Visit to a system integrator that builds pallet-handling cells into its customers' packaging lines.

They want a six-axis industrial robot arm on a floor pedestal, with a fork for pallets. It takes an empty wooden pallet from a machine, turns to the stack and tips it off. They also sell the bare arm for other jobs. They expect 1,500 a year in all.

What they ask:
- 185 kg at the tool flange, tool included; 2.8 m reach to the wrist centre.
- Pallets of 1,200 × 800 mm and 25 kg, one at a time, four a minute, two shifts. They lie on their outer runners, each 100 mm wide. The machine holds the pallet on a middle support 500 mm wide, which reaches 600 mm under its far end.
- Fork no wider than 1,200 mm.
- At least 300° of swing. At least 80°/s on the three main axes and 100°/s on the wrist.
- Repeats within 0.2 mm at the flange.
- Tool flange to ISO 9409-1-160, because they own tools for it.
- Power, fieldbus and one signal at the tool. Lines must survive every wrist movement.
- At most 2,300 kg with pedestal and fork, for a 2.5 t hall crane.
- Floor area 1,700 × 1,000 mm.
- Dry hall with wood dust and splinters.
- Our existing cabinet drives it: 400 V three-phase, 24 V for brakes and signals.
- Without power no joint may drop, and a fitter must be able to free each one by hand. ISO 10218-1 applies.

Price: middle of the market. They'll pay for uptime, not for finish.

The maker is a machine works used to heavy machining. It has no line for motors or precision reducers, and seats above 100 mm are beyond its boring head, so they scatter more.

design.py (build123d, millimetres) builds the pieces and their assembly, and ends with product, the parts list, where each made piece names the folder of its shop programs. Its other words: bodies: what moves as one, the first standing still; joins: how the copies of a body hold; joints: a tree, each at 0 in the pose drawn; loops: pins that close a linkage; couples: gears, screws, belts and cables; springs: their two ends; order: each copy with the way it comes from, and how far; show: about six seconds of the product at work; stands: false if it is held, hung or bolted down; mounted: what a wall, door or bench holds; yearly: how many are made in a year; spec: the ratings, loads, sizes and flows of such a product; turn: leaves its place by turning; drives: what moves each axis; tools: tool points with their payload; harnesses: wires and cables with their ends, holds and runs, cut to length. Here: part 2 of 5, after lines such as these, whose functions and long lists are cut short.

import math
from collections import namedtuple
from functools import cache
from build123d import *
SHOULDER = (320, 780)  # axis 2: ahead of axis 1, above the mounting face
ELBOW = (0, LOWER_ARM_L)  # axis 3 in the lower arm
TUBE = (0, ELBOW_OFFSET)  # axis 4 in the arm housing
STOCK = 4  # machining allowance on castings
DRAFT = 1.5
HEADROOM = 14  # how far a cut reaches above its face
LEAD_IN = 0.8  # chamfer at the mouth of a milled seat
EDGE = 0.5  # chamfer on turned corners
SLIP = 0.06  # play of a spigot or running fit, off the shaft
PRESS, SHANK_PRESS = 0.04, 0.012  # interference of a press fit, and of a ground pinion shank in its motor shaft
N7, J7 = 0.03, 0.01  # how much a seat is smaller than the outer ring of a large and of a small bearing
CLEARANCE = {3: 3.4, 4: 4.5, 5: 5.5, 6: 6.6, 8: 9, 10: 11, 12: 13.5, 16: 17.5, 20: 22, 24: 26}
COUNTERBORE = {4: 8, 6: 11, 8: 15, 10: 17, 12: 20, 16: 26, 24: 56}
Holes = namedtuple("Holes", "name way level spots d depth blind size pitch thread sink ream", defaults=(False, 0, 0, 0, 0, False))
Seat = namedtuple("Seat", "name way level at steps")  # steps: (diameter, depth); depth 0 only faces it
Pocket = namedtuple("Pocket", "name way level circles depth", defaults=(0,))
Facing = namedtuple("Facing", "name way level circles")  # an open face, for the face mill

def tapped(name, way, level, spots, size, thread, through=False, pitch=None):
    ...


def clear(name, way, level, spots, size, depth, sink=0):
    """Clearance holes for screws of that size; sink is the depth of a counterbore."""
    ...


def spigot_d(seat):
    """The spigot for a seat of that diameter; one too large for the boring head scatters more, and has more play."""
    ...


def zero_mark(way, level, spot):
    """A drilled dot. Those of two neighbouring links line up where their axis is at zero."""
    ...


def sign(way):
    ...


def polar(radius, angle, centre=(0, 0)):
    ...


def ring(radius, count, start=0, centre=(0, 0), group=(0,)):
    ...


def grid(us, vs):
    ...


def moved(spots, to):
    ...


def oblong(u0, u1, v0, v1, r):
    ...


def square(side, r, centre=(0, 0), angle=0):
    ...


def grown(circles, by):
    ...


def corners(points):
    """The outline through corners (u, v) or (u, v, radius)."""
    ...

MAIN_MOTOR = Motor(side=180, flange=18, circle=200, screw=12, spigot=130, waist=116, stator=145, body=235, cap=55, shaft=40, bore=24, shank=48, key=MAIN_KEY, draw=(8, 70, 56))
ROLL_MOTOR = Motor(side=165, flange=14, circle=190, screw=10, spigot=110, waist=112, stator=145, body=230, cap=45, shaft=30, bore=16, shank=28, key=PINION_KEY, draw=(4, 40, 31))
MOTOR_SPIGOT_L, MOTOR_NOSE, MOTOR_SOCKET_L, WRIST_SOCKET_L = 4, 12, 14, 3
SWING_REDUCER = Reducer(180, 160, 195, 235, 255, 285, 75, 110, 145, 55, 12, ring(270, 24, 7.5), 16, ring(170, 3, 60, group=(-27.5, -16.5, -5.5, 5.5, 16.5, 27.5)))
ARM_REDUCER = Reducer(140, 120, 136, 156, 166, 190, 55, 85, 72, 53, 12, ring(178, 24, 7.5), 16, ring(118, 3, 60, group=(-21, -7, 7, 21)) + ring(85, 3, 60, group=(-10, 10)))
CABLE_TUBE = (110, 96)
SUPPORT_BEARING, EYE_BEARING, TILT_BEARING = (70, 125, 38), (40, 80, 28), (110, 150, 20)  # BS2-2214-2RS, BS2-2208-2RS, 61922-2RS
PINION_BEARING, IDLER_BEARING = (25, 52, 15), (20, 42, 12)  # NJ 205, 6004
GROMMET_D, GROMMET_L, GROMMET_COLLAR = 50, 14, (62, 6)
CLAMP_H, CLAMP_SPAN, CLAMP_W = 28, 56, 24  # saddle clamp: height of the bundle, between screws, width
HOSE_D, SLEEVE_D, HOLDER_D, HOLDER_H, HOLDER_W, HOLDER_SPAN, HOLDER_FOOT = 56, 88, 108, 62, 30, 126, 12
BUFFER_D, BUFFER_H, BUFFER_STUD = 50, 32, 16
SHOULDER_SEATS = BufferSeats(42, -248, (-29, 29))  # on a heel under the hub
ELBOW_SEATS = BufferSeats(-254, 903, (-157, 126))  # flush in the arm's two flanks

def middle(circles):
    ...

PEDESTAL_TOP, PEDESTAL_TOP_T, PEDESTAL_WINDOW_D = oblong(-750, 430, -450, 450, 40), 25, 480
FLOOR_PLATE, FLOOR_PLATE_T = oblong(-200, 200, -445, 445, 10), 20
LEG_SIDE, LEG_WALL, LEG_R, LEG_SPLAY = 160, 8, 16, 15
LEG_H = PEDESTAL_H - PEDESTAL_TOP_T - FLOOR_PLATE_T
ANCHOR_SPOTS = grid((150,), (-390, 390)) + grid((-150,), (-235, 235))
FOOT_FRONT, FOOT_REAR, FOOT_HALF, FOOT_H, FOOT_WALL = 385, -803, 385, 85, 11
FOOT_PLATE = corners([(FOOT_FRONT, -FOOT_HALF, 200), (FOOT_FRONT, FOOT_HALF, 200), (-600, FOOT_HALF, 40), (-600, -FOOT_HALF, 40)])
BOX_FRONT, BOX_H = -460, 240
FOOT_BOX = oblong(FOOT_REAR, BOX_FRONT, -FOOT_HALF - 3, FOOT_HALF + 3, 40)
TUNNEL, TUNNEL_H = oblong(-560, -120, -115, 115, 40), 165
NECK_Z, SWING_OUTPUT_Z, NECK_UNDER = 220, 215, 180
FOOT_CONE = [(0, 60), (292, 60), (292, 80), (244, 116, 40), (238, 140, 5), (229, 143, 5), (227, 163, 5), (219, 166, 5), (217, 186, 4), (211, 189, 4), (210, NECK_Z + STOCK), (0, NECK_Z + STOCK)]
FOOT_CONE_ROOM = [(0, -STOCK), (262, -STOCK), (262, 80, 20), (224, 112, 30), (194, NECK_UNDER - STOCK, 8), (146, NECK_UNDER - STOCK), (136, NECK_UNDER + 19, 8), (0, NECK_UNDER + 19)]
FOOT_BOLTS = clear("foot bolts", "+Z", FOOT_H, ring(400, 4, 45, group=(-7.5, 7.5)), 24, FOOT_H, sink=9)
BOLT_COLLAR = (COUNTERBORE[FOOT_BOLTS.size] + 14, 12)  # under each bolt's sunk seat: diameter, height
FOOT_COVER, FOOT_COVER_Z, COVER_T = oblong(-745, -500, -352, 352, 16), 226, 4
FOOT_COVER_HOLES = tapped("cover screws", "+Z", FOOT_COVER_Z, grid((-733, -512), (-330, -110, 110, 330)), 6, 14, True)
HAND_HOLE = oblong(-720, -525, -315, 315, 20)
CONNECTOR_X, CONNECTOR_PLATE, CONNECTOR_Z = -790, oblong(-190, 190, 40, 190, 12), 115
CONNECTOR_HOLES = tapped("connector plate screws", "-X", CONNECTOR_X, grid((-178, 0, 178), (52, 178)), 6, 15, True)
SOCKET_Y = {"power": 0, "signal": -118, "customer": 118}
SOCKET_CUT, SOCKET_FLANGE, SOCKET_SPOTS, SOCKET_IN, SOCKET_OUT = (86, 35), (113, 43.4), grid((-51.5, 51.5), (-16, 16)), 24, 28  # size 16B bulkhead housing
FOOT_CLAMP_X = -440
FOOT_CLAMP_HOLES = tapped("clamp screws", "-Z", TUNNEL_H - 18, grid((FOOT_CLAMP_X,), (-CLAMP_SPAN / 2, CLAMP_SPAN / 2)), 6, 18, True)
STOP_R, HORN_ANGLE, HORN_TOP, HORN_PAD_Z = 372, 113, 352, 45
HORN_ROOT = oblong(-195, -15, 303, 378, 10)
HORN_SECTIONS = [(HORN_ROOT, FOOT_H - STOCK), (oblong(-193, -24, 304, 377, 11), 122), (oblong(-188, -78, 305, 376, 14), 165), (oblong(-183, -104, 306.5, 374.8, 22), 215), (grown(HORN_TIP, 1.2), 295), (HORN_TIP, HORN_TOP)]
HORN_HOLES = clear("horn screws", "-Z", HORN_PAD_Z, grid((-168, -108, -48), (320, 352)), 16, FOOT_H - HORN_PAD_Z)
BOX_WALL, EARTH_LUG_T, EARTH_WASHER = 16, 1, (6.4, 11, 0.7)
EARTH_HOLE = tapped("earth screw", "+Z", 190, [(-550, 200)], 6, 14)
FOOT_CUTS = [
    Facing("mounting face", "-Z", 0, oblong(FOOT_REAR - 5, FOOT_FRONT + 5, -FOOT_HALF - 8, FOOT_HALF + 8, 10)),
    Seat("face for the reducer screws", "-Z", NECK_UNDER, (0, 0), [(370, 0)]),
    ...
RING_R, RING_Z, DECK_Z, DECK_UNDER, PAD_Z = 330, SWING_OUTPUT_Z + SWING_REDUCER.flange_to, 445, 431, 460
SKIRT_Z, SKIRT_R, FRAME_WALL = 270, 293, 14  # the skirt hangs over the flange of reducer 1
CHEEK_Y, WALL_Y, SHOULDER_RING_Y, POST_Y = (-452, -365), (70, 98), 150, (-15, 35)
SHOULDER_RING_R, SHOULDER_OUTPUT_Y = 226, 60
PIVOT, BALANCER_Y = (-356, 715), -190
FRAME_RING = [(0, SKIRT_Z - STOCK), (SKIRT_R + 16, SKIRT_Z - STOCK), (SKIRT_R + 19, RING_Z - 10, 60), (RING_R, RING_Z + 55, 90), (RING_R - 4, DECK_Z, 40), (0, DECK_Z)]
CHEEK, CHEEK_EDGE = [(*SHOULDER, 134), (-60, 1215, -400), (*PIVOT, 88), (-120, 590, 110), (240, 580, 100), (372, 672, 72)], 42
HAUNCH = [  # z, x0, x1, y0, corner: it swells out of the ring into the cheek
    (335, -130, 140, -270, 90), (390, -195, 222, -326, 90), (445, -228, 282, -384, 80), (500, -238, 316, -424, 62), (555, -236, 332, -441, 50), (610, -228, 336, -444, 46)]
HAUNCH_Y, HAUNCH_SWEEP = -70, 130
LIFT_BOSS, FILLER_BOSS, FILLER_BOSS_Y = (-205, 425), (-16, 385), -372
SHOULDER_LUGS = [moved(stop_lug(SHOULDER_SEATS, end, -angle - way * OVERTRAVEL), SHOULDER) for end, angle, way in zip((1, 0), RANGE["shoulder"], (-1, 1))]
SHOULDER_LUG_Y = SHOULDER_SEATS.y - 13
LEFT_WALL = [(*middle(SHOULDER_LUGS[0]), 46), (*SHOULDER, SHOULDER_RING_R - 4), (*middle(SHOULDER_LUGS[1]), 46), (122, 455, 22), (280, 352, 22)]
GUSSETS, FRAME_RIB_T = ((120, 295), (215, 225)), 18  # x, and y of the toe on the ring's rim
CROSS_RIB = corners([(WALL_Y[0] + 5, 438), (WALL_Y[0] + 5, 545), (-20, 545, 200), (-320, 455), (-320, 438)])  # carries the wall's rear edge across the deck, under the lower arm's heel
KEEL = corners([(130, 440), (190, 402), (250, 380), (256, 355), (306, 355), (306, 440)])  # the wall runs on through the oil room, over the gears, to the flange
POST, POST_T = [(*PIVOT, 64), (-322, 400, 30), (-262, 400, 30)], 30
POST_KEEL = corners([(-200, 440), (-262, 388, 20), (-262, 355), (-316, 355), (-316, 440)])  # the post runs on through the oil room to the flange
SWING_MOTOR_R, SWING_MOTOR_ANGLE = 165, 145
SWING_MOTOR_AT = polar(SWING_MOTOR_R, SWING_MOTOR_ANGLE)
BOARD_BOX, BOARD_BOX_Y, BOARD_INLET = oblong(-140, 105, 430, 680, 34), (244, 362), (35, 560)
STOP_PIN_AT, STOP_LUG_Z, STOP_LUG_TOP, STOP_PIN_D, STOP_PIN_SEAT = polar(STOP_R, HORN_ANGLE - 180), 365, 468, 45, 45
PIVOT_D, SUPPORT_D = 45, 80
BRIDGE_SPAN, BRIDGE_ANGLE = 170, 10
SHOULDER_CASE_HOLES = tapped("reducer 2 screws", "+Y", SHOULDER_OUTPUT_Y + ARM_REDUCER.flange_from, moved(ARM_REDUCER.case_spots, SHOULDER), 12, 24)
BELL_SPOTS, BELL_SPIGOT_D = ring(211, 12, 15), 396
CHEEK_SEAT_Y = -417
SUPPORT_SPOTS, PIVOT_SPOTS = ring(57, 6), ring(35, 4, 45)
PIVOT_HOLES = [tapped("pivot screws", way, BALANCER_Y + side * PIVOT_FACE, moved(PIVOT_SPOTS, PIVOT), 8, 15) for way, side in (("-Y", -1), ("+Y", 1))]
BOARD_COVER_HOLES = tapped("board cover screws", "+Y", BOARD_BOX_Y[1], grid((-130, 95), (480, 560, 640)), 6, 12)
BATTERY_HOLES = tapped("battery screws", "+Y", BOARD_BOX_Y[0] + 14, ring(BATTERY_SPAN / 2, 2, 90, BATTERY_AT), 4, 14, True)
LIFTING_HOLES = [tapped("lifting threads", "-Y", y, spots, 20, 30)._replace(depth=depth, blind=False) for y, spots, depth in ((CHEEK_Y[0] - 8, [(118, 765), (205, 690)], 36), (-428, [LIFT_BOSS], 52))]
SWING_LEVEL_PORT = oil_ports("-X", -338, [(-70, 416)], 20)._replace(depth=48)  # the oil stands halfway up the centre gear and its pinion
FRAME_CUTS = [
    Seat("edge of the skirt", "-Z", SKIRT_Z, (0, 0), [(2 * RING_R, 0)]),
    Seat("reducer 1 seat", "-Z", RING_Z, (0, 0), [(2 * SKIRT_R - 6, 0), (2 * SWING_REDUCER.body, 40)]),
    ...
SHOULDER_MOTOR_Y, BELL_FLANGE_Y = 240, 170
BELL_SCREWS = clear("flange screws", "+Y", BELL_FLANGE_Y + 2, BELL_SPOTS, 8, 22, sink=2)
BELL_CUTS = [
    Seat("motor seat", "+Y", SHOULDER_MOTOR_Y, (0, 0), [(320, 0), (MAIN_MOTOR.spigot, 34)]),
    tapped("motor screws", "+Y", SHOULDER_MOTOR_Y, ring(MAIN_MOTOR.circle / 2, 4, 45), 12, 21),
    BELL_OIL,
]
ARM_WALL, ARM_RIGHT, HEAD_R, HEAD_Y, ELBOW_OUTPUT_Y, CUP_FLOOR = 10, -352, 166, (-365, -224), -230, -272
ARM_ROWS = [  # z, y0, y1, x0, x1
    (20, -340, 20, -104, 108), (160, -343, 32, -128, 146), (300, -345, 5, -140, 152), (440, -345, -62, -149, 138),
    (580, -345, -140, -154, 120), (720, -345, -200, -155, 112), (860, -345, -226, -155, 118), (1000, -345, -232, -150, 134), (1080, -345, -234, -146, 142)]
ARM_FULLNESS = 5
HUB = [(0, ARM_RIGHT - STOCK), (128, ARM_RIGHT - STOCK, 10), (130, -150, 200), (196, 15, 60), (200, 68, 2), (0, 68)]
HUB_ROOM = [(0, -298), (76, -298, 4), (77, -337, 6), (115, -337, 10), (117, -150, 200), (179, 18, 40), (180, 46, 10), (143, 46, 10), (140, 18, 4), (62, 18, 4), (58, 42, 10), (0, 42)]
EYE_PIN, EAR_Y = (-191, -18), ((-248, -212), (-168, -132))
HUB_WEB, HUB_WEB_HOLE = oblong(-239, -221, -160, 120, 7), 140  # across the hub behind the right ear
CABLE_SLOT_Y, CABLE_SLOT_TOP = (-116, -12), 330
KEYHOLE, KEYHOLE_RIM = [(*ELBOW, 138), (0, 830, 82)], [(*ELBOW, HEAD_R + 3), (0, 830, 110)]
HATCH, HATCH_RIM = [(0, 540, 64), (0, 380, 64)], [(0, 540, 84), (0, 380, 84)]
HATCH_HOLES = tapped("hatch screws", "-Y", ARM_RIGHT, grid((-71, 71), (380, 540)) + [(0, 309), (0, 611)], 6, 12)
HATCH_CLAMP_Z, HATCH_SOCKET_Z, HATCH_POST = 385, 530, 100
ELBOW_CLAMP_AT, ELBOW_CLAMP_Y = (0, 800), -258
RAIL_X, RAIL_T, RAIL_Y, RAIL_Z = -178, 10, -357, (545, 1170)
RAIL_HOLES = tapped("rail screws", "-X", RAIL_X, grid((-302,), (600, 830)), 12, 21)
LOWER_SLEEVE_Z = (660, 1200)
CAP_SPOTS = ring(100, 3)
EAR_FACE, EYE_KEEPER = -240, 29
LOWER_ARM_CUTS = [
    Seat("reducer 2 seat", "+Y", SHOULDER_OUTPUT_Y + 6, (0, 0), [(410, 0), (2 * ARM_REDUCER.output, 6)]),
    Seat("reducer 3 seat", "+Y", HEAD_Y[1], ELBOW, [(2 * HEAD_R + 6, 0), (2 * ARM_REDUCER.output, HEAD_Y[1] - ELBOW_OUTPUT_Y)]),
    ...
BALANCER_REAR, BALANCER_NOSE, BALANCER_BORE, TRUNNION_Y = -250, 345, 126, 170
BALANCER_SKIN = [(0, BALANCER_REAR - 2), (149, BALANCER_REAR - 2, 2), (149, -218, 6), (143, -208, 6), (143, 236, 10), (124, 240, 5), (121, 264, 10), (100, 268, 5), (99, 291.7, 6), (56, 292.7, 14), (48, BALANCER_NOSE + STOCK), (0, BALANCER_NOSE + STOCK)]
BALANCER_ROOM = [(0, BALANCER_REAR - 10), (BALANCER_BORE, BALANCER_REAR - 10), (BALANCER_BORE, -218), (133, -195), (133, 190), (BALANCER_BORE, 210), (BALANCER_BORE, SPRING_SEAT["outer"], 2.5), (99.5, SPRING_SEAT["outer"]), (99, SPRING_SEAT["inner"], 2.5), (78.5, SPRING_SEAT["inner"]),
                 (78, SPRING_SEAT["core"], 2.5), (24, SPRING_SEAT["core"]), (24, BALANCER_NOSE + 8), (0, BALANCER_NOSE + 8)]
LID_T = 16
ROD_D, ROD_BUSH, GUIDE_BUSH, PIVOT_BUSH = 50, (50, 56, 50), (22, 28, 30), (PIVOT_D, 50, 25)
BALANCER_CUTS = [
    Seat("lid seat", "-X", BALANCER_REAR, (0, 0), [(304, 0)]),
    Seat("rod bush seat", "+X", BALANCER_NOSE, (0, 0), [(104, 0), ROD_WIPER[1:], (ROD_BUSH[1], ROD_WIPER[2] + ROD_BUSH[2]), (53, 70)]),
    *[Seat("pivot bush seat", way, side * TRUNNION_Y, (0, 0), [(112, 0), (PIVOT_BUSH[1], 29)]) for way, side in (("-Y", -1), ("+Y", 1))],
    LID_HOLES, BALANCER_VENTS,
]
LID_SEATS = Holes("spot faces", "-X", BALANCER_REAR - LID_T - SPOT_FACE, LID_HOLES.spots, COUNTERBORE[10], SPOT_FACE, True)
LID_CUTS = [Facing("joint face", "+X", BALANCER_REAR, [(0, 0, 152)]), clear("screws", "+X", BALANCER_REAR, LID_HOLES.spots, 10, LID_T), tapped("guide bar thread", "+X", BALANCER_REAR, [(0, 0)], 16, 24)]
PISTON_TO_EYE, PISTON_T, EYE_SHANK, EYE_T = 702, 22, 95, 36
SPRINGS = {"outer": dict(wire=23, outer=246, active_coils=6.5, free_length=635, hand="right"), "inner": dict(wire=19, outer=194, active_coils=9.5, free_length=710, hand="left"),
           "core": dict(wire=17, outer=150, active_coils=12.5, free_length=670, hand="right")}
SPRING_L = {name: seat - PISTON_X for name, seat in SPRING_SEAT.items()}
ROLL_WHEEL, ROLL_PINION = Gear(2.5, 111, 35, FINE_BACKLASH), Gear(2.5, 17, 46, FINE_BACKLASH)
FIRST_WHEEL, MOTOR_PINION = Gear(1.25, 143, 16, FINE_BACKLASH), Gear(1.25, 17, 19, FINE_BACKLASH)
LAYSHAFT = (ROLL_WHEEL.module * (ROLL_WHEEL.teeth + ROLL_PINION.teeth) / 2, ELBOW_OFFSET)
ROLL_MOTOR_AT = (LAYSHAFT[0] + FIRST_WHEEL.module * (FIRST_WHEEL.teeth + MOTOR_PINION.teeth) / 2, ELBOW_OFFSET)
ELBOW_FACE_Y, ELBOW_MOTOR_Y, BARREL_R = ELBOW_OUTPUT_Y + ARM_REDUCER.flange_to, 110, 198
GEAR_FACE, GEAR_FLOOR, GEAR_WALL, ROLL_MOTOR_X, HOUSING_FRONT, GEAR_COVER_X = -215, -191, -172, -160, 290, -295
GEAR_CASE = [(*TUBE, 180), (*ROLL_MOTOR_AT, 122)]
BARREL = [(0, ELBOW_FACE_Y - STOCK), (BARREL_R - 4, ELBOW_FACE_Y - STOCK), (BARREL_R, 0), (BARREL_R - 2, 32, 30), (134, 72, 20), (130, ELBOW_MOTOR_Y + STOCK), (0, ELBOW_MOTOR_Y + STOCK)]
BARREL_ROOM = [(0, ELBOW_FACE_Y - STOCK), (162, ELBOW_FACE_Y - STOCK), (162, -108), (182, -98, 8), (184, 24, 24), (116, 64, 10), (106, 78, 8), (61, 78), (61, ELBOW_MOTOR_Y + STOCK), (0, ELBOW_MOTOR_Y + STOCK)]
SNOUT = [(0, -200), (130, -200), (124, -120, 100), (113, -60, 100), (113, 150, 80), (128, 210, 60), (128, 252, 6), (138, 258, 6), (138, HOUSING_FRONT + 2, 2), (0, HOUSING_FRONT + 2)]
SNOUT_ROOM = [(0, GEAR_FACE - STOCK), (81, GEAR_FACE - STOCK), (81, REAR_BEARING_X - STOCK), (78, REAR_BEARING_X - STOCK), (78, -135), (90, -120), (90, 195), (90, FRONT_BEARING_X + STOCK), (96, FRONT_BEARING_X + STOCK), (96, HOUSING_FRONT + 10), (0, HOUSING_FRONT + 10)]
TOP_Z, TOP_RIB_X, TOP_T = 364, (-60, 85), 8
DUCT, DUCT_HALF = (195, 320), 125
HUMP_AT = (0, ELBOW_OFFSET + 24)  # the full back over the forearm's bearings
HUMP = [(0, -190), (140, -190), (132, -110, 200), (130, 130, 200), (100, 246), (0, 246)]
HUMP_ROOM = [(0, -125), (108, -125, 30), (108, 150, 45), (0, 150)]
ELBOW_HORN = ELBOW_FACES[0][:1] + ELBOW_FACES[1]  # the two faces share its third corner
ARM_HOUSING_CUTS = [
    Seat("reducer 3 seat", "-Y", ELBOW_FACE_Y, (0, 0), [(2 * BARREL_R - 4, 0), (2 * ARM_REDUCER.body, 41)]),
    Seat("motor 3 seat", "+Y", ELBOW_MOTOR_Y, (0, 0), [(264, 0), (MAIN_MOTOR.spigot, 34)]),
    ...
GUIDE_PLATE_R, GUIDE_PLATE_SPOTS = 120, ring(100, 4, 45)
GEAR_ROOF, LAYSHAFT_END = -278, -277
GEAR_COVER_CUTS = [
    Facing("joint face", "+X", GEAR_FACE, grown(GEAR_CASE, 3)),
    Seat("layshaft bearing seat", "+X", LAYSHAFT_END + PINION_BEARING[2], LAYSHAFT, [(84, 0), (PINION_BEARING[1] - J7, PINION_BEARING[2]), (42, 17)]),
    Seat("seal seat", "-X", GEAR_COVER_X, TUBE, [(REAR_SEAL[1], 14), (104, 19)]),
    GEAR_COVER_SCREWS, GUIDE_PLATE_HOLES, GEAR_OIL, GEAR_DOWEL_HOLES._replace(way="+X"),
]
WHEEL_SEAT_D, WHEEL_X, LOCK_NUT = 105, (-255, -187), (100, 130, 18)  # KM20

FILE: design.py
SENSOR_AT, SENSOR_SIZE, SENSOR_SPAN, SENSOR_GRIP = (430, 519), (56, 30, 64), 36, 26
SENSOR_TOE, LENS_Z, SENSOR_SOCKET_Z = 10, 51, 30  # both look inward, over the side rails

# ---------------------------------------------------------------- boards
BOARD_T, BOARD_GAP, BOARD_X = 1.6, 12, -18
MEASUREMENT_BOARD, MEASUREMENT_Z, BRAKE_BOARD, BRAKE_Z = (160, 90), 530, (160, 60), 615
BOARD_INSET, BUTTON_PITCH, BUTTON_V = 6, 22, 14
MOTOR_AMPS, BRAKE_AMPS = (18, 18, 18, 8.5, 6, 6), (0.8, 0.8, 0.8, 0.6, 0.5, 0.5)  # axes 1 to 6


def resolver_nets(axis):
    """Both ends of each winding, and the motor's thermistor, which lies in a chain with the other five."""
    windings = (f"SIN{axis}", f"COS{axis}", f"EXCITE{(axis + 2) // 3}")
    return [f"{winding}_{end}" for winding in windings for end in "AB"] + [f"PTC{axis}", f"PTC{axis + 1}" if axis < 6 else "GND"]


# ================================================================ features
def point(axis, level, spot=(0, 0)):
    u, v = spot[:2]
    return Vector({"X": (level, u, v), "Y": (u, level, v), "Z": (u, v, level)}[axis[-1]])


def sketch_plane(axis, level):
    return Plane(point(axis, level), point(axis, 0, (1, 0)), point(axis, -1 if axis[-1] == "Y" else 1))


def mount(way, level, spot=(0, 0), turn=0):
    """The place of a piece whose own z points that way."""
    return Plane(point(way, level, spot), point(way, 0, polar(1, turn)), point(way, sign(way))).location


def outline(circles):
    if len(circles) == 1:
        return Face(Wire.make_circle(circles[0][2], Plane((*circles[0][:2], 0))))
    lines = []
    for a, b in zip(circles, circles[1:] + circles[:1]):
        normal = math.degrees(math.atan2(b[1] - a[1], b[0] - a[0]) - math.acos((a[2] - b[2]) / math.dist(a[:2], b[:2])))
        lines.append((Vector(polar(a[2], normal, a)), Vector(polar(b[2], normal, b))))
    edges = []
    for (start, end), (following, _) in zip(lines, lines[1:] + lines[:1]):
        edges.append(Edge.make_line(start, end))
        if (following - end).length > 1e-6:
            edges.append(Edge.make_tangent_arc(end, end - start, following))
    return Face(Wire(edges))


def pad(axis, circles, start, end, draft=0, edge=0, mode=Mode.ADD):
    """Extrudes an outline along an axis; it narrows toward its end by the draft, and edge rounds that end."""
    section = sketch_plane(axis, start) * outline(circles)
    if not draft and not edge:
        return extrude(section, abs(end - start), point(axis, end - start).normalized(), mode=mode)
    top = sketch_plane(axis, end) * outline(grown(circles, -abs(end - start) * math.tan(math.radians(draft))))
    body = Solid.make_loft([section.outer_wire(), top.outer_wire()], True) if draft else Solid.extrude(section, point(axis, end - start))
    if edge:
        body = body.fillet(edge, body.edges().group_by(Axis((0, 0, 0), point(axis, end - start)))[-1])
    return add(body, mode=mode)


def spin(axis, profile, at=(0, 0), mode=Mode.ADD):
    """Revolves corners (radius, level) or (radius, level, fillet) about an axis."""
    along, out = point(axis, 1), point(axis, 0, (0, -1))
    section = Plane(point(axis, 0, at), out, out.cross(along)) * outline(corners(profile))
    return revolve(section, Axis(point(axis, 0, at), along), mode=mode)


def blend(radius):
    """Fillets the corner where the last feature meets the rest."""
    fillet(edges(Select.NEW).sort_by(Axis((0, 0, 0), (1, 2, 3))), radius)


def rounds(axis, spots, d, start, end, mode=Mode.ADD):
    """Round bosses, or with Mode.SUBTRACT plain holes."""
    sections = [sketch_plane(axis, start) * outline([(*spot, d / 2)]) for spot in spots]
    return extrude(sections, abs(end - start), point(axis, end - start).normalized(), mode=mode)


def bore(axis, spots, d, start, end):
    return rounds(axis, spots, d, start, end, Mode.SUBTRACT)


def band(inside, outside, start, end, mode=Mode.ADD):
    """A ring about z, by its diameters."""
    return spin("Z", [(inside / 2, start), (outside / 2, start), (outside / 2, end), (inside / 2, end)], mode=mode)


def oval(axis, level, u0, u1, v0, v1, fullness, widest=None):
    """A section between an ellipse (fullness 2) and a rectangle, widest in v at u = widest, with draft both ways from there."""
    widest, halves = (u0 + u1) / 2 if widest is None else widest, []
    centre, half = (v0 + v1) / 2, (v1 - v0) / 2
    for reach in (u1 - widest, u0 - widest):
        lean, spots = abs(reach) * math.tan(math.radians(2 * DRAFT)), []
        for k in range(17):
            c, s = polar(1, 180 * k / 16)
            size = (abs(c) ** fullness + abs(s) ** fullness) ** (-1 / fullness)
            spots.append(point(axis, level, (widest + reach * s * size, centre + (half - lean * s * size) * c * size)))
        step = (spots[1] - spots[0]).length
        ends = [point(axis, 0, (way * reach, -lean)).normalized() * step for way in (1, -1)]
        halves.append(Edge.make_spline(spots, ends, parameters=list(range(17)), scale=False))
    return Wire(halves)


def hole_profile(holes):
    """Radius and depth down one hole."""
    r, top = holes.d / 2, -1
    profile = [(0, top)]
    if holes.sink:
        profile += [(COUNTERBORE[holes.size] / 2, top), (COUNTERBORE[holes.size] / 2, holes.sink), (r, holes.sink)]
    elif holes.thread >= holes.depth:
        return profile + [(holes.size / 2, top), (holes.size / 2, holes.depth + 1), (0, holes.depth + 1)]
    elif holes.thread:
        profile += [(holes.size / 2, top), (holes.size / 2, holes.thread), (r, holes.thread)]
    else:
        profile += [(r, top)]
    depth = holes.depth if holes.blind else holes.depth + 1
    return profile + [(r, depth), (0, depth)]


def has_lead_in(seat, k):
    """A step is chamfered where its mouth lies in a face at least 7 wide."""
    return seat.steps[k][1] > 0 and (k == 0 or seat.steps[k - 1][0] - seat.steps[k][0] >= 14) and seat.steps[k][1] - (seat.steps[k - 1][1] if k else 0) >= 3


def seat_profile(seat):
    profile, mouth = [(0, -HEADROOM)], 0
    for k, (d, depth) in enumerate(seat.steps):
        lead = LEAD_IN * has_lead_in(seat, k)
        profile += [(d / 2 + lead, -HEADROOM)] * (k == 0) + [(d / 2 + lead, mouth)] * bool(k or lead) + [(d / 2, mouth + lead)] * bool(lead) + [(d / 2, depth)]
        mouth = depth
    return profile + [(0, mouth)]


def machine(cuts):
    """Takes faces, seats, pockets and holes out of the part that is being built."""
    drills = []
    for cut in cuts:
        out = sign(cut.way)
        if isinstance(cut, (Facing, Pocket)):
            pad(cut.way, cut.circles, cut.level - out * getattr(cut, "depth", 0), cut.level + out * HEADROOM, mode=Mode.SUBTRACT)
        elif isinstance(cut, Seat):
            spin(cut.way, [(r, cut.level - out * depth) for r, depth in seat_profile(cut)], cut.at, Mode.SUBTRACT)
        else:
            drill = Solid.revolve(Plane.XZ * outline(corners([(r, -depth) for r, depth in hole_profile(cut)])), 360, Axis.Z)
            drills += [mount(cut.way, cut.level, spot) * drill for spot in cut.spots]
    if drills:
        add(drills, mode=Mode.SUBTRACT, clean=False)


Turned = namedtuple("Turned", "start outside inside holes", defaults=((), ()))  # steps (diameter, up to z) from z = start


def stepped(start, steps, inward=False):
    """Radius and z along turned steps, with every standing corner chamfered."""
    way, profile = -1 if inward else 1, []
    for k, (d, end) in enumerate(steps):
        r, begin = d / 2, steps[k - 1][1] if k else start
        stands = [d > 0 and (n not in range(len(steps)) or way * (d - steps[n][0]) > 5 * EDGE) for n in (k - 1, k + 1)]
        profile += [(r - way * EDGE, begin), (r, begin + EDGE)] if stands[0] else [(r, begin)]
        profile += [(r, end - EDGE), (r - way * EDGE, end)] if stands[1] else [(r, end)]
    return profile


def turn(piece):
    end = piece.outside[-1][1]
    inside = stepped(piece.start, piece.inside or [(0, end)], True)
    spin("Z", stepped(piece.start, piece.outside) + inside[::-1])
    machine(piece.holes)


def tip_d(gear):
    return gear.module * (gear.teeth + 2)


def cut_teeth(gear, start):
    """The gaps that a 20 degree rack rolls out, the first on +x."""
    m, pitch_r, slope = gear.module, gear.module * gear.teeth / 2, math.tan(math.radians(20))
    flank = lambda depth: math.pi * m / 4 + gear.backlash / 2 - depth * slope
    rack = [(depth, flank(depth)) for depth in (m * k / 20 for k in range(-24, 23))]
    rack += [polar(0.2 * m, a, (1.05 * m, flank(1.05 * m) - 0.2 * m / math.cos(math.radians(20)))) for a in range(0, 71, 10)]

    def side(r):
        reach = [(pitch_r - depth, w, math.sqrt(max(r * r - (pitch_r - depth) ** 2, 0))) for depth, w in rack if pitch_r - depth <= r + 1e-9]
        return r, math.degrees(max(math.atan2(s * way, h) - (s * way - w) / pitch_r for h, w, s in reach for way in (1, -1)))

    half = [side(pitch_r + m * k) for k in (-1.25, -1.2, -1.05, -0.8, -0.4, 0.1, 0.6, 1.1)]
    pitch, edges = 360 / gear.teeth, []
    for k in range(gear.teeth):
        right, left, following = ([polar(r, n * pitch + way * a) for r, a in half] for n, way in ((k, -1), (k, 1), (k + 1, -1)))
        edges += [Edge.make_spline(right[::-1]), Edge.make_line(right[0], left[0]), Edge.make_spline(left), Edge.make_line(left[-1], following[-1])]
    gaps = Face(Wire.make_circle(pitch_r + 2 * m), [Wire(edges)])
    extrude(Pos(0, 0, start) * gaps, gear.width, (0, 0, 1), mode=Mode.SUBTRACT, clean=False)


def plate(circles, thickness, *holes):
    """A flat piece on z = 0; holes are (diameter, spots)."""
    pad("Z", circles, 0, thickness)
    for d, spots in holes:
        bore("Z", spots, d, 0, thickness)


def socket_cutout(at):
    pad("Z", moved(oblong(-SOCKET_CUT[0] / 2, SOCKET_CUT[0] / 2, -SOCKET_CUT[1] / 2, SOCKET_CUT[1] / 2, 3), at), 0, COVER_T, mode=Mode.SUBTRACT)


# ================================================================ pedestal
PEDESTAL_TOP_HOLES = [tapped("foot bolts", "+Z", PEDESTAL_TOP_T, FOOT_BOLTS.spots, 24, PEDESTAL_TOP_T, True)]


def make_pedestal_top():  # faced flat within 0.2 and tapped after welding
    with BuildPart() as top:
        plate(PEDESTAL_TOP, PEDESTAL_TOP_T, (PEDESTAL_WINDOW_D, [(0, 0)]), (150, [(FOOT_CLAMP_X, 0)]))  # windows to the drain plug and to the cable clamp
        pad("Z", grown(HORN_ROOT, -2), 0, PEDESTAL_TOP_T, mode=Mode.SUBTRACT)  # and to the horn's screws
        machine(PEDESTAL_TOP_HOLES)
    return top.part


LEG_L = LEG_H / math.cos(math.radians(LEG_SPLAY))
LEG_VENT = [Holes("vent", "-X", -LEG_SIDE / 2, [(0, LEG_L / 2)], 6, LEG_WALL)]


def make_pedestal_leg():
    rise = LEG_SIDE * math.tan(math.radians(LEG_SPLAY))
    with BuildPart() as leg:
        with BuildSketch(Plane.XY.offset(-rise)):
            RectangleRounded(LEG_SIDE, LEG_SIDE, LEG_R)
            RectangleRounded(LEG_SIDE - 2 * LEG_WALL, LEG_SIDE - 2 * LEG_WALL, LEG_R - LEG_WALL, mode=Mode.SUBTRACT)
        extrude(amount=LEG_L + 2 * rise)
        with BuildSketch(Plane.XZ):  # both ends mitred
            Polygon((-LEG_SIDE, rise), (LEG_SIDE, -rise), (LEG_SIDE, LEG_L - rise), (-LEG_SIDE, LEG_L + rise), align=None)
        extrude(amount=LEG_SIDE, both=True, mode=Mode.INTERSECT)
        machine(LEG_VENT)
    return leg.part


def make_floor_plate():
    with BuildPart() as floor_plate:
        plate(FLOOR_PLATE, FLOOR_PLATE_T, (CLEARANCE[20], ANCHOR_SPOTS))
    return floor_plate.part


# ================================================================ foot
@cache
def foot_skin():
    with BuildPart() as skin:
        pad("Z", FOOT_PLATE, -STOCK, FOOT_H, DRAFT, 16)
        spin("Z", FOOT_CONE)
        blend(24)
        pad("Z", TUNNEL, 60, TUNNEL_H, 3, 24)
        pad("Z", FOOT_BOX, -STOCK, BOX_H, DRAFT, 14)
        blend(16)
        pad("Z", grown(HORN_ROOT, 2), 60, FOOT_H + STOCK, DRAFT)
    return skin.part


@cache
def foot_room():
    """The open underside."""
    roof = FOOT_H - FOOT_WALL
    with BuildPart() as room:
        pad("Z", grown(FOOT_PLATE, -FOOT_WALL - 2), -STOCK, roof, edge=6)
        band(2 * 262, 2 * 262 + 2 * FOOT_WALL, -STOCK, roof, Mode.SUBTRACT)  # ring rib under the cone
        for spot in FOOT_BOLTS.spots:  # a boss for each bolt, ribbed to the ring
            pad("Z", [(*spot, 27), (0.68 * spot[0], 0.68 * spot[1], 7)], -STOCK, roof, mode=Mode.SUBTRACT)
        rounds("Z", FOOT_BOLTS.spots, BOLT_COLLAR[0], roof - BOLT_COLLAR[1], roof, Mode.SUBTRACT)
        pad("Z", oblong(-225, 5, 150, FOOT_HALF, 10), HORN_PAD_Z - 2, roof, mode=Mode.SUBTRACT)  # pad and rib under the horn
        pad("Z", oblong(-15, 5, 250, FOOT_HALF, 4), -STOCK, roof, mode=Mode.SUBTRACT)
        pad("Z", FOOT_BOX, -STOCK, roof, mode=Mode.SUBTRACT)
        spin("Z", FOOT_CONE_ROOM)
        pad("Z", oblong(FOOT_REAR + BOX_WALL, BOX_FRONT - BOX_WALL, 13 - FOOT_HALF, FOOT_HALF - 13, 24), -STOCK, FOOT_COVER_Z - FOOT_COVER_HOLES.depth, edge=6)
        pad("Z", oblong(FOOT_REAR, FOOT_REAR + 28, -208, 208, 8), -STOCK, FOOT_COVER_Z, mode=Mode.SUBTRACT)  # pad behind the connector plate
        pad("Z", grown(TUNNEL, -24), -STOCK, FOOT_CLAMP_HOLES.level, edge=10)
        pad("Z", HAND_HOLE, 200, BOX_H)
        (x, y), level = EARTH_HOLE.spots[0], EARTH_HOLE.level
        pad("Z", [(x, y, 14), (BOX_FRONT, y, 18)], level - 24, level - 2, mode=Mode.SUBTRACT)  # earth boss
        rounds("Z", EARTH_HOLE.spots, 20, level - 2, level + 2, Mode.SUBTRACT)
        pad("X", grown(CONNECTOR_PLATE, 3), FOOT_REAR - STOCK, CONNECTOR_X)
        pad("X", oblong(-174, 174, 75, 155, 14), CONNECTOR_X, CONNECTOR_X + 20)
        rounds("Z", [(0, 0)], CABLE_TUBE[0], 160, NECK_Z + STOCK)
    return room.part


def make_foot():
    with BuildPart() as foot:
        add(foot_skin())
        add(foot_room(), mode=Mode.SUBTRACT)
        machine(FOOT_CUTS)
    return foot.part


def make_foot_cover():
    with BuildPart() as cover:
        plate(FOOT_COVER, COVER_T, (CLEARANCE[6], FOOT_COVER_HOLES.spots))
    return cover.part


FOOT_SOCKETS = [(y, CONNECTOR_Z) for y in SOCKET_Y.values()]
CONNECTOR_PLATE_HOLES = [tapped("socket screws", "+Z", COVER_T, [p for at in FOOT_SOCKETS for p in moved(SOCKET_SPOTS, at)], 4, COVER_T, True)]


def make_connector_plate():
    with BuildPart() as connector_plate:
        plate(CONNECTOR_PLATE, COVER_T, (CLEARANCE[6], CONNECTOR_HOLES.spots))
        for at in FOOT_SOCKETS:
            socket_cutout(at)
        machine(CONNECTOR_PLATE_HOLES)
    return connector_plate.part


HORN_CUTS = [Facing("foot", "-Z", FOOT_H, grown(HORN_ROOT, 10)), tapped("screws", "-Z", FOOT_H, HORN_HOLES.spots, 16, 24), zero_mark("+Z", HORN_TOP, polar(STOP_R - 15, HORN_ANGLE))]


@cache
def stop_horn_skin():
    with BuildPart() as skin:
        add(Solid.make_loft([(sketch_plane("Z", z) * outline(section)).outer_wire() for section, z in HORN_SECTIONS], True))
    return skin.part


def make_stop_horn():  # in a crash at full speed it bends at its waist, and is changed
    with BuildPart() as horn:
        add(stop_horn_skin())
        machine(HORN_CUTS)
    return horn.part


STOP_PIN = Turned(-64, [(52, -52), (STOP_PIN_D - SLIP, STOP_PIN_SEAT), (19.5, STOP_PIN_SEAT + 6), (24, STOP_PIN_SEAT + 30)], holes=[Holes("tommy bar hole", "+X", 26, [(0, -58)], 6, 52)])


def make_stop_pin():
    with BuildPart() as pin:
        turn(STOP_PIN)
    return pin.part


# ================================================================ frame
def haunch(wall=0):
    sections = [sketch_plane("Z", z) * outline(oblong(x0 + wall, x1 - wall, y0 + wall, HAUNCH_Y + wall, r - wall)) for z, x0, x1, y0, r in HAUNCH]
    return Solid.make_loft([section.outer_wire() for section in sections])


def right_cheek():
    """A shell that is open toward the lower arm; its rims sweep down into the deck."""
    outer, inner = CHEEK_Y
    with BuildPart() as room:
        add(haunch(FRAME_WALL + 4))
        pad("Z", square(1000, 10), SKIRT_Z, DECK_Z, mode=Mode.SUBTRACT)
        pad("Y", grown(CHEEK, -FRAME_WALL), inner + 6, outer + FRAME_WALL, DRAFT, CHEEK_EDGE - FRAME_WALL)
    with BuildPart() as cheek:
        add(haunch())
        pad("X", corners([(inner - 3, 700), (inner - 3, DECK_Z - 3, HAUNCH_SWEEP), (0, DECK_Z - 3), (0, 700)]), -400, 400, mode=Mode.SUBTRACT)
        pad("Y", CHEEK, inner, outer, DRAFT, CHEEK_EDGE)
        add(room.part, mode=Mode.SUBTRACT)
        for spot, r, floor in ((SHOULDER, 77, CHEEK_SEAT_Y), (PIVOT, 50, PIVOT_HOLES[0].level)):  # a boss with a sunk seat for each flange
            pad("Y", [(*spot, r + FRAME_WALL)], outer + 10, inner, DRAFT)
            pad("Y", [(*spot, r + 5)], outer - 1, floor - 3, 6, mode=Mode.SUBTRACT)
        for spot in LIFTING_HOLES[0].spots:
            pad("Y", [(*spot, 25)], outer + 4, LIFTING_HOLES[0].level, DRAFT, 5)
            pad("Y", [(*spot, 17)], outer + 3, LIFTING_HOLES[0].level + LIFTING_HOLES[0].depth, DRAFT)
    return cheek.part


@cache
def frame_casting():
    cheek = right_cheek()
    with BuildPart() as bay:  # the oil room reaches under the haunch
        add(haunch(FRAME_WALL + 6))
        pad("Z", square(1000, 10), RING_Z + 56, DECK_UNDER, mode=Mode.INTERSECT)
    with BuildPart() as frame:
        spin("Z", FRAME_RING)
        # left wall with the ring for reducer 2
        pad("Y", LEFT_WALL, *WALL_Y, DRAFT)
        pad("Y", [(*SHOULDER, SHOULDER_RING_R + 2)], WALL_Y[0], SHOULDER_RING_Y + STOCK, DRAFT)
        for lug in SHOULDER_LUGS:
            pad("Y", grown(lug, 0.5), WALL_Y[0], SHOULDER_LUG_Y, 1.1, 3)
        for x, toe in GUSSETS:
            pad("X", corners([(WALL_Y[1] - 5, 415), (toe, 415), (WALL_Y[1] - 5, 640)]), x, x + FRAME_RIB_T)
        add(cheek)
        add(bay.part, mode=Mode.SUBTRACT)
        pad("X", CROSS_RIB, GUSSETS[0][0], GUSSETS[0][0] + FRAME_RIB_T)
        blend(6)
        pad("Y", [(*LIFT_BOSS, 34), (-150, 490, 30)], -376, -406, DRAFT, 8)
        pad("Y", [(*LIFT_BOSS, 25)], -380, LIFTING_HOLES[1].level, DRAFT, 5)
        pad("Y", [(*FILLER_BOSS, 29)], -300, FILLER_BOSS_Y, DRAFT, 8)
        pad("X", [(*SWING_LEVEL_PORT.spots[0], 20)], -300, SWING_LEVEL_PORT.level, DRAFT, 4)
        pad("Z", [(*STOP_PIN_AT, 41)], STOP_LUG_TOP, STOP_LUG_Z, DRAFT, 6)
        pad("Y", POST, POST_Y[0], POST_Y[0] + POST_T, DRAFT, 8)
        blend(8)
        pad("Y", [(*PIVOT, 54)], *POST_Y, DRAFT, 3)
        pad("Z", square(190, 44, SWING_MOTOR_AT, SWING_MOTOR_ANGLE), DECK_Z, PAD_Z + STOCK, DRAFT)
        pad("Z", [(0, 0, 99)], DECK_Z, PAD_Z, DRAFT)
        pad("Y", BOARD_BOX, BOARD_BOX_Y[1] + STOCK, BOARD_BOX_Y[0], 1.1, 10)
        # cored rooms
        seat = SWING_REDUCER.body - STOCK
        skirt = [(0, SKIRT_Z - STOCK), (SKIRT_R + 3, SKIRT_Z - STOCK), (SKIRT_R, RING_Z - STOCK), (seat, RING_Z - STOCK)]
        spin("Z", skirt + [(seat, RING_Z + 36), (311, RING_Z + 36, 10), (313, DECK_UNDER, 28), (0, DECK_UNDER)], mode=Mode.SUBTRACT)
        pad("Y", KEEL, *WALL_Y)
        blend(6)
        pad("Y", POST_KEEL, POST_Y[0], POST_Y[0] + POST_T)
        blend(6)
        bore("Z", [(0, 0)], CABLE_TUBE[0], DECK_UNDER, PAD_Z + STOCK)
        bore("Z", [SWING_MOTOR_AT], MAIN_MOTOR.spigot - 2 * STOCK, DECK_UNDER, PAD_Z + STOCK)
        seat, flange, step = ARM_REDUCER.body - STOCK, ARM_REDUCER.flange - 2, SHOULDER_CASE_HOLES.level + STOCK
        spin("Y", [(0, WALL_Y[0]), (seat, WALL_Y[0]), (seat + 1, step), (flange - 1, step), (flange, SHOULDER_RING_Y + STOCK), (0, SHOULDER_RING_Y + STOCK)], SHOULDER, Mode.SUBTRACT)
        bore("Y", [SHOULDER], SUPPORT_D - 2 * STOCK, *CHEEK_Y)
        bore("Y", [PIVOT], PIVOT_D - 2 * STOCK, CHEEK_Y[0], POST_Y[1])
        pad("Y", oblong(-120, 85, 462, 662, 16), BOARD_BOX_Y[1] + STOCK, BATTERY_HOLES.level, edge=6, mode=Mode.SUBTRACT)
        bore("Y", [BOARD_INLET], GROMMET_D, BOARD_BOX_Y[0], BATTERY_HOLES.level)
    return frame.part


def make_frame():
    with BuildPart() as frame:
        add(frame_casting())
        machine(FRAME_CUTS)
    return frame.part


def make_cable_bridge():
    with BuildPart() as bridge:
        ends = ring(BRIDGE_SPAN / 2, 2)
        plate([(*ends[0], 12), (0, 0, 42), (*ends[1], 12), (0, 0, 42)], COVER_T, (CLEARANCE[6], ends), (GROMMET_D, [(0, 0)]))
    return bridge.part


@cache
def shoulder_bell_skin():
    with BuildPart() as skin:
        base = SHOULDER_RING_Y - 2 * STOCK
        spin("Y", [(0, base), (SHOULDER_RING_R, base), (SHOULDER_RING_R - 1, BELL_FLANGE_Y + 2, 3), (199, BELL_FLANGE_Y + 2, 3), (180, 215, 20), (154, SHOULDER_MOTOR_Y + STOCK), (0, SHOULDER_MOTOR_Y + STOCK)])
    return skin.part


@cache
def shoulder_bell_room():
    with BuildPart() as room:
        base, hole = SHOULDER_RING_Y - 2 * STOCK, MAIN_MOTOR.spigot / 2 - STOCK
        spin("Y", [(0, base), (191, base), (190, 161, 2), (180, 163, 4), (162, 208, 16), (hole + 1, 208), (hole, SHOULDER_MOTOR_Y + STOCK), (0, SHOULDER_MOTOR_Y + STOCK)])
    return room.part


BELL_SPIGOT_L = 4


def make_shoulder_bell():
    with BuildPart() as bell:
        add(shoulder_bell_skin())
        add(shoulder_bell_room(), mode=Mode.SUBTRACT)
        r, face, beyond = spigot_d(BELL_SPIGOT_D) / 2, SHOULDER_RING_Y, SHOULDER_RING_R + 2
        spin("Y", [(0, face - HEADROOM), (beyond, face - HEADROOM), (beyond, face), (r, face), (r, face - BELL_SPIGOT_L), (0, face - BELL_SPIGOT_L)], mode=Mode.SUBTRACT)
        machine([*BELL_CUTS, BELL_SCREWS])
    return bell.part


SUPPORT_SHAFT = Turned(-65 - SUPPORT_BEARING[2], [(SUPPORT_BEARING[0] + 0.02, -65), (SUPPORT_D - SLIP, 0), (144, 17)], [(0, -30), (48, 17)], [clear("screws", "+Z", 17, SUPPORT_SPOTS, 10, 17, sink=10)])


def make_support_shaft():
    with BuildPart() as shaft:
        turn(SUPPORT_SHAFT)
    return shaft.part


def board_spots(size):
    return grid((BOARD_INSET - size[0] / 2, 0, size[0] / 2 - BOARD_INSET), (BOARD_INSET - size[1] / 2, size[1] / 2 - BOARD_INSET))


STANDOFF_SPOTS = moved(board_spots(MEASUREMENT_BOARD), (BOARD_X, MEASUREMENT_Z)) + moved(board_spots(BRAKE_BOARD), (BOARD_X, BRAKE_Z))
BUTTON_SPOTS = [((k - 2.5) * BUTTON_PITCH, BUTTON_V) for k in range(6)]
BUTTON_CAP_SPOTS, BUTTON_CAP_D = moved(BUTTON_SPOTS, (BOARD_X, BRAKE_Z)), 12
GUARD_T, GUARD_SPOTS = 10, ring(3.5 * BUTTON_PITCH, 2, 0, (BOARD_X, BRAKE_Z + BUTTON_V))
GUARD_HOLES = [clear("screws", "+Z", GUARD_T, GUARD_SPOTS, 4, GUARD_T)]
BOARD_COVER_TAPS = [tapped("standoffs", "+Z", COVER_T, STANDOFF_SPOTS, 3, COVER_T, True), tapped("guard screws", "+Z", COVER_T, GUARD_SPOTS, 4, COVER_T, True)]


def make_button_guard():
    """The buttons lie at the bottom of its finger holes."""
    with BuildPart() as guard:
        plate([(*spot, 16) for spot in GUARD_SPOTS], GUARD_T, (BUTTON_CAP_D + 6, BUTTON_CAP_SPOTS))
        machine(GUARD_HOLES)
    return guard.part


def make_board_cover():
    with BuildPart() as cover:
        plate(BOARD_BOX, COVER_T, (CLEARANCE[6], BOARD_COVER_HOLES.spots), (BUTTON_CAP_D, BUTTON_CAP_SPOTS))
        machine(BOARD_COVER_TAPS)
    return cover.part


def bare_board(size):
    with BuildPart() as board:
        with BuildSketch():
            Rectangle(*size)
            with Locations(board_spots(size)):
                Circle(3.2 / 2, mode=Mode.SUBTRACT)
        extrude(amount=BOARD_T)
    return board.part


def make_measurement_board():
    return bare_board(MEASUREMENT_BOARD)


def make_brake_board():
    return bare_board(BRAKE_BOARD)

# ================================================================ lower arm
def arm_loft(rows, wall=0):
    return Solid.make_loft([oval("Z", z, x0 + wall, x1 - wall, y0 + wall, y1 - wall, ARM_FULLNESS, 0) for z, y0, y1, x0, x1 in rows])


def ear(y0, y1):
    with BuildPart() as lug:
        pad("Y", [(*EYE_PIN, 48), (0, 0, 112)], y0, y1)
        pad("X", oblong(y0, y1, -150, 150, 8), 0, -250, 1.1, mode=Mode.INTERSECT)
    return lug.part


@cache
def lower_arm_skin():
    ears = [ear(*y) for y in EAR_Y]
    with BuildPart() as skin:
        add(arm_loft(ARM_ROWS))
        spin("Y", HUB)
        spin("Y", [(0, -335), (150, -335), (HEAD_R, -322, 6), (HEAD_R - 6, -290, 60), (HEAD_R, -250, 60), (HEAD_R, HEAD_Y[1] + STOCK, 3), (0, HEAD_Y[1] + STOCK)], ELBOW)
        pad("Y", grown(KEYHOLE_RIM, -14), -315, HEAD_Y[0], -15.6, 6)
        pad("Y", HATCH_RIM, -325, ARM_RIGHT - STOCK)
        add(ears)
        for spot in RAIL_HOLES.spots:
            pad("X", [(*spot, 21)], -120, RAIL_X, 5, 4)
            blend(8)
        r = BUFFER_D / 2
        for x in SHOULDER_SEATS.ends:
            pad("X", [(SHOULDER_SEATS.y, SHOULDER_SEATS.z, r + 1), (SHOULDER_SEATS.y - 8, -180, r + 6)], 0, x, DRAFT)
        rear, front = ELBOW_SEATS.ends
        spin("X", [(0, rear), (r, rear), (r + 2, rear + 40), (r + 2, front - 40), (r, front), (0, front)], ELBOW_SEATS[:2])
    return skin.part


def hub_web():
    """It spreads the balancer's pull round the hub's shell, and thins toward the parting."""
    with BuildPart() as web:
        for side in (-1, 1):
            pad("X", HUB_WEB, side * 160, 0, 1.1)
        bore("Y", [(0, 0)], HUB_WEB_HOLE, *EAR_Y[0])
    return web.part


@cache
def lower_arm_room():
    web = hub_web()
    with BuildPart() as room:
        add(arm_loft(ARM_ROWS, ARM_WALL))
        rounds("Y", [ELBOW], 2 * HEAD_R - 20, CUP_FLOOR, 0, Mode.SUBTRACT)  # the floor of the cup
        pad("Y", moved(oblong(-42, 42, -18, 18, 8), ELBOW_CLAMP_AT), ELBOW_CLAMP_Y, -180, mode=Mode.SUBTRACT)
        pad("Y", grown(HATCH_RIM, -4), -345, -334, mode=Mode.SUBTRACT)
        for x in ELBOW_SEATS.ends:  # bosses behind the buffers
            rounds("X", [ELBOW_SEATS[:2]], 32, x, x - math.copysign(36, x), Mode.SUBTRACT)
        rounds("Y", [(0, 0)], 200, ARM_RIGHT, -290, Mode.SUBTRACT)  # the support bearing's boss stands all round
        spin("Y", HUB_ROOM)
        add(web, mode=Mode.SUBTRACT)
        blend(5)
        rounds("Y", [(0, 0)], 104, ARM_RIGHT, -293)
        rounds("Y", [(0, 0)], SUPPORT_BEARING[1] - 2 * STOCK, ARM_RIGHT - 10, ARM_RIGHT + SUPPORT_BEARING[2])
        pad("Y", KEYHOLE, HEAD_Y[0], CUP_FLOOR)
        pad("Y", HATCH, ARM_RIGHT - STOCK, -300)
        right, left = CABLE_SLOT_Y
        pad("X", corners([(left, -240, 30), (left, 220, 30), (left - 28, CABLE_SLOT_TOP, 30), (right, CABLE_SLOT_TOP, 30), (right, -240, 30)]), 0, -235, DRAFT)
        pad("X", oblong(*CABLE_SLOT_Y, -260, -40, 50), 0, 90, DRAFT, 45)
    return room.part


def make_lower_arm():
    with BuildPart() as arm:
        add(lower_arm_skin())
        add(lower_arm_room(), mode=Mode.SUBTRACT)
        machine(LOWER_ARM_CUTS)
    return arm.part


HATCH_CLAMP_SPOTS = ring(CLAMP_SPAN / 2, 2, 0, (0, HATCH_CLAMP_Z))
ARM_HATCH_HOLES = [tapped("socket screws", "+Z", COVER_T, moved(SOCKET_SPOTS, (0, HATCH_SOCKET_Z)), 4, COVER_T, True)]


def make_arm_hatch():
    with BuildPart() as hatch:
        plate(HATCH_RIM, COVER_T, (CLEARANCE[6], HATCH_HOLES.spots + HATCH_CLAMP_SPOTS))
        socket_cutout((0, HATCH_SOCKET_Z))
        machine(ARM_HATCH_HOLES)
    return hatch.part


def make_elbow_cap():
    with BuildPart() as cap:
        plate([(0, 0, KEYHOLE[0][2] - 4)], COVER_T, (CLEARANCE[6], CAP_SPOTS))
    return cap.part


LOWER_HOLDER_Z = (LOWER_SLEEVE_Z[0] + 40, LOWER_SLEEVE_Z[1] - 55)
HOSE_RAIL_HOLES = [tapped("holder screws", "+Z", RAIL_T, grid((RAIL_Y - HOLDER_SPAN / 2, RAIL_Y + HOLDER_SPAN / 2), LOWER_HOLDER_Z), 8, RAIL_T, True)]


def make_hose_rail():
    right, left, waist = RAIL_Y - 75, RAIL_Y + 75, RAIL_Y - 20
    low, high = LOWER_HOLDER_Z
    with BuildPart() as rail:
        shape = [(left, RAIL_Z[0], 12), (left, RAIL_Z[1], 12), (right, RAIL_Z[1], 12), (right, high - 25, 12), (waist, high - 70, 30), (waist, low + 70, 30), (right, low + 25, 12), (right, RAIL_Z[0], 12)]
        plate(corners(shape), RAIL_T, (CLEARANCE[12], RAIL_HOLES.spots))
        machine(HOSE_RAIL_HOLES)
    return rail.part


# ================================================================ balancer
@cache
def balancer_housing_skin():
    with BuildPart() as skin:
        spin("X", BALANCER_SKIN)
        end = TRUNNION_Y + 1.5
        spin("Y", [(0, -end), (48, -end), (62, -120), (62, 120), (48, end), (0, end)])
        blend(12)
    return skin.part


@cache
def balancer_housing_room():
    with BuildPart() as room:
        spin("X", BALANCER_ROOM)
    return room.part


def make_balancer_housing():
    with BuildPart() as housing:
        add(balancer_housing_skin())
        add(balancer_housing_room(), mode=Mode.SUBTRACT)
        machine(BALANCER_CUTS)
    return housing.part


@cache
def balancer_lid_skin():
    face = BALANCER_REAR
    with BuildPart() as skin:
        spin("X", [(0, face + STOCK), (149, face + STOCK), (148, face - LID_T - 1.5, 1), (126, face - LID_T - 1.5, 8), (90, face - 26, 80), (30, face - 38, 80), (0, face - 38)])
    return skin.part


def make_balancer_lid():
    with BuildPart() as lid:
        add(balancer_lid_skin())
        machine([*LID_CUTS, LID_SEATS])
    return lid.part


ROD_END = PISTON_TO_EYE - EYE_SHANK
ROD_NUT, PISTON_BORE = (40, 58, 9), 43  # KM8
BALANCER_ROD = Turned(-32, [(ROD_NUT[0], -21), (37.5, -17), (PISTON_BORE - SLIP, 0), (ROD_D - SLIP, ROD_END), (21, ROD_END + 5), (24, ROD_END + 36)], [(GUIDE_BUSH[1], -2), (24, 225), (0, ROD_END + 36)],
                      [Holes("vent", "+X", ROD_D / 2, [(0, 218)], 4, ROD_D / 2), Holes("tommy bar hole", "+X", ROD_D / 2, [(0, ROD_END - 16)], 8, ROD_D)])
PISTON = Turned(-PISTON_T, [(2 * BALANCER_BORE - 8, 0), (112, 10)], [(PISTON_BORE, 0), (ROD_D + 2, 10)])
GUIDE_BAR = Turned(-20, [(16, -4), (13, 0), (GUIDE_BUSH[0] - SLIP, 252)])
PIVOT_PLAY = 0.04  # ground to f7, for a wrapped bush to ISO 3547
PIVOT_PIN = Turned(-76.7, [(PIVOT_D - PIVOT_PLAY, 0), (94, 13)], holes=[clear("screws", "+Z", 13, PIVOT_SPOTS, 8, 13, sink=8)])  # the two tips hold the balancer midway between the cast faces
EYE_PIN_SHAPE = Turned(-104, [(EYE_BEARING[0] - 0.03, 0), (74, 6)], holes=[clear("keeper screw", "+Z", 6, [(-EYE_KEEPER, 0)], 6, 6)])
EYE_SPACER = Turned(0, [(50, 10.5)], [(EYE_BEARING[0] + 0.2, 10.5)])  # faced shorter at fitting where the cast gap between the ears is narrow
ROD_EYE = [(0, 0, 55), (-EYE_SHANK + 2, 20, 5), (-EYE_SHANK + 2, -20, 5)]
ROD_EYE_CUTS = [Facing("end", "-X", -EYE_SHANK, square(60, 2)), Seat("bearing seat", "+Z", EYE_T / 2, (0, 0), [(EYE_BEARING[1] - N7, (EYE_T + EYE_BEARING[2]) / 2), (73, EYE_T + 1)]), tapped("rod thread", "-X", -EYE_SHANK, [(0, 0)], 24, 40, pitch=2)]


def turned(shape):
    with BuildPart() as piece:
        turn(shape)
    return piece.part


def make_balancer_rod():
    return turned(BALANCER_ROD)


def make_piston():
    return turned(PISTON)


def make_guide_bar():
    return turned(GUIDE_BAR)


def make_pivot_pin():
    return turned(PIVOT_PIN)


def make_eye_pin():
    return turned(EYE_PIN_SHAPE)


def make_eye_spacer():
    return turned(EYE_SPACER)


@cache
def rod_eye_skin():
    with BuildPart() as skin:
        pad("Z", ROD_EYE, -EYE_T / 2, EYE_T / 2, DRAFT, 3)
    return skin.part


def make_rod_eye():
    with BuildPart() as eye:
        add(rod_eye_skin())
        machine(ROD_EYE_CUTS)
    return eye.part


def sleeve(inside, outside, length):
    with BuildPart() as piece:
        with BuildSketch():
            Circle(outside / 2)
            Circle(inside / 2, mode=Mode.SUBTRACT)
        extrude(amount=length)
    return piece.part


def coil(name):
    outer, wire = SPRINGS[name]["outer"], SPRINGS[name]["wire"]
    return sleeve(outer - 2 * wire, outer, SPRING_L[name])


def make_outer_spring():
    return coil("outer")


def make_inner_spring():
    return coil("inner")


def make_core_spring():
    return coil("core")


# ================================================================ arm housing and axis 4
def gear_plate():
    """The wall that carries the gears, thinning away from the parting."""
    lean = math.tan(math.radians(1.1))
    with BuildPart() as wall:
        pad("X", GEAR_CASE, GEAR_FACE - STOCK, GEAR_WALL + 10)
        pad("Z", corners([(-260, -200), (GEAR_WALL + 3 - 200 * lean, -200), (GEAR_WALL + 3, 0), (GEAR_WALL + 3 - 400 * lean, 400), (-260, 400)]), 0, 400, mode=Mode.INTERSECT)
    with BuildPart() as boss:
        (y, z), half = ROLL_MOTOR_AT, ROLL_MOTOR.side / 2 + 3
        pad("X", corners([(60, z - half - 8), (y + half, z - half, 20), (y + half, z + half, 20), (60, z + half + 8)]), GEAR_FLOOR, -140)
        pad("Z", corners([(-260, 0), (ROLL_MOTOR_X + 9, 0), (ROLL_MOTOR_X + 9 - 400 * lean, 400), (-260, 400)]), 0, 400, mode=Mode.INTERSECT)
    return [wall.part, boss.part]


@cache
def arm_housing_skin():
    rear_wall = gear_plate()
    with BuildPart() as skin:
        spin("Y", BARREL)
        spin("X", SNOUT, TUBE)
        blend(16)
        spin("X", HUMP, HUMP_AT)
        add(rear_wall)
        for side in (-1, 1):
            for x in TOP_RIB_X:
                pad("Y", oblong(x - 24, x + 24, 225, TOP_Z + 6, 8), 0, side * 92, DRAFT, 4)
            pad("Y", [(*DUCT, 39), (DUCT[0], 235, 22)], 0, side * DUCT_HALF, DRAFT, 5)
        horn = grown(ELBOW_HORN, -ELBOW_SEATS.y * math.tan(math.radians(1.1)))  # the buffers of axis 3 meet it from both sides
        pad("Y", horn, 0, ELBOW_SEATS.y - BUFFER_D / 2, 1.1, 12)
        pad("Y", horn, 0, 40, 3, 12)
        pad("Y", [(*middle(horn), 16), (140, 100, 22)], 0, ELBOW_FACE_Y + 4, DRAFT, 6)  # its web to the barrel
    return skin.part


@cache
def arm_housing_room():
    with BuildPart() as room:
        spin("Y", BARREL_ROOM)
        rounds("X", [TUBE], 214, -200, 200, Mode.SUBTRACT)  # the wall between the two oil rooms
        spin("X", HUMP_ROOM, (0, HUMP_AT[1] + 9))
        spin("X", [(100, GEAR_FACE - STOCK), (151, GEAR_FACE - STOCK), (150, GEAR_FLOOR + STOCK, 8), (101, GEAR_FLOOR + STOCK, 8)], TUBE)
        rounds("X", [LAYSHAFT], 200, GEAR_FLOOR - STOCK, GEAR_WALL, Mode.SUBTRACT)  # the floor round the layshaft's bearing stays whole
        spin("X", SNOUT_ROOM, TUBE)
        rounds("X", [LAYSHAFT], 182, GEAR_FACE - STOCK, GEAR_FLOOR - STOCK)
        rounds("X", [ROLL_MOTOR_AT], ROLL_MOTOR.spigot - 2 * STOCK, GEAR_FACE - STOCK, GEAR_WALL)
        rounds("Y", [DUCT], 42, -DUCT_HALF, DUCT_HALF)
    return room.part


def make_arm_housing():
    with BuildPart() as housing:
        add(arm_housing_skin())
        add(arm_housing_room(), mode=Mode.SUBTRACT)
        machine(ARM_HOUSING_CUTS)
    return housing.part


@cache
def gear_cover_skin():
    with BuildPart() as skin:
        pad("X", GEAR_CASE, GEAR_FACE + STOCK, GEAR_COVER_X, 2, 26)
    return skin.part


@cache
def gear_cover_room():
    with BuildPart() as room:
        pad("X", grown(GEAR_CASE, -29), GEAR_FACE + STOCK, GEAR_ROOF, 2, 8)
        pad("X", [(*LAYSHAFT, 40)], GEAR_ROOF - 1, LAYSHAFT_END + PINION_BEARING[2] + STOCK, 3, mode=Mode.SUBTRACT)
    return room.part


def make_gear_cover():
    with BuildPart() as cover:
        add(gear_cover_skin())
        add(gear_cover_room(), mode=Mode.SUBTRACT)
        machine(GEAR_COVER_CUTS)
    return cover.part


def make_guide_plate():
    with BuildPart() as guide:
        plate([(0, 0, GUIDE_PLATE_R)], COVER_T, (CLEARANCE[6], GUIDE_PLATE_SPOTS), (GROMMET_D, [(0, 0)]))
    return guide.part


ROLL_WHEEL_BLANK = Turned(0, [(tip_d(ROLL_WHEEL), ROLL_WHEEL.width), (132, WHEEL_X[1] - WHEEL_X[0])], [(WHEEL_SEAT_D, WHEEL_X[1] - WHEEL_X[0])])
LAYSHAFT_FLOAT = 0.4  # end play between the ribs of its two roller bearings
LAYSHAFT_BLANK = Turned(LAYSHAFT_FLOAT, [(PINION_BEARING[0] + 0.01, 15 + LAYSHAFT_FLOAT), (30, 20), (tip_d(ROLL_PINION), 66), (30 + PRESS, 86), (PINION_BEARING[0] + 0.01, 101)])
FIRST_WHEEL_BLANK = Turned(0, [(tip_d(FIRST_WHEEL), FIRST_WHEEL.width), (42, 20)], [(30, 20)])
MOTOR_PINION_BLANK = Turned(-52, [(tip_d(MOTOR_PINION), -33), (17.5, -MOTOR_NOSE), (ROLL_MOTOR.bore + SHANK_PRESS, ROLL_MOTOR.shank - MOTOR_NOSE)])
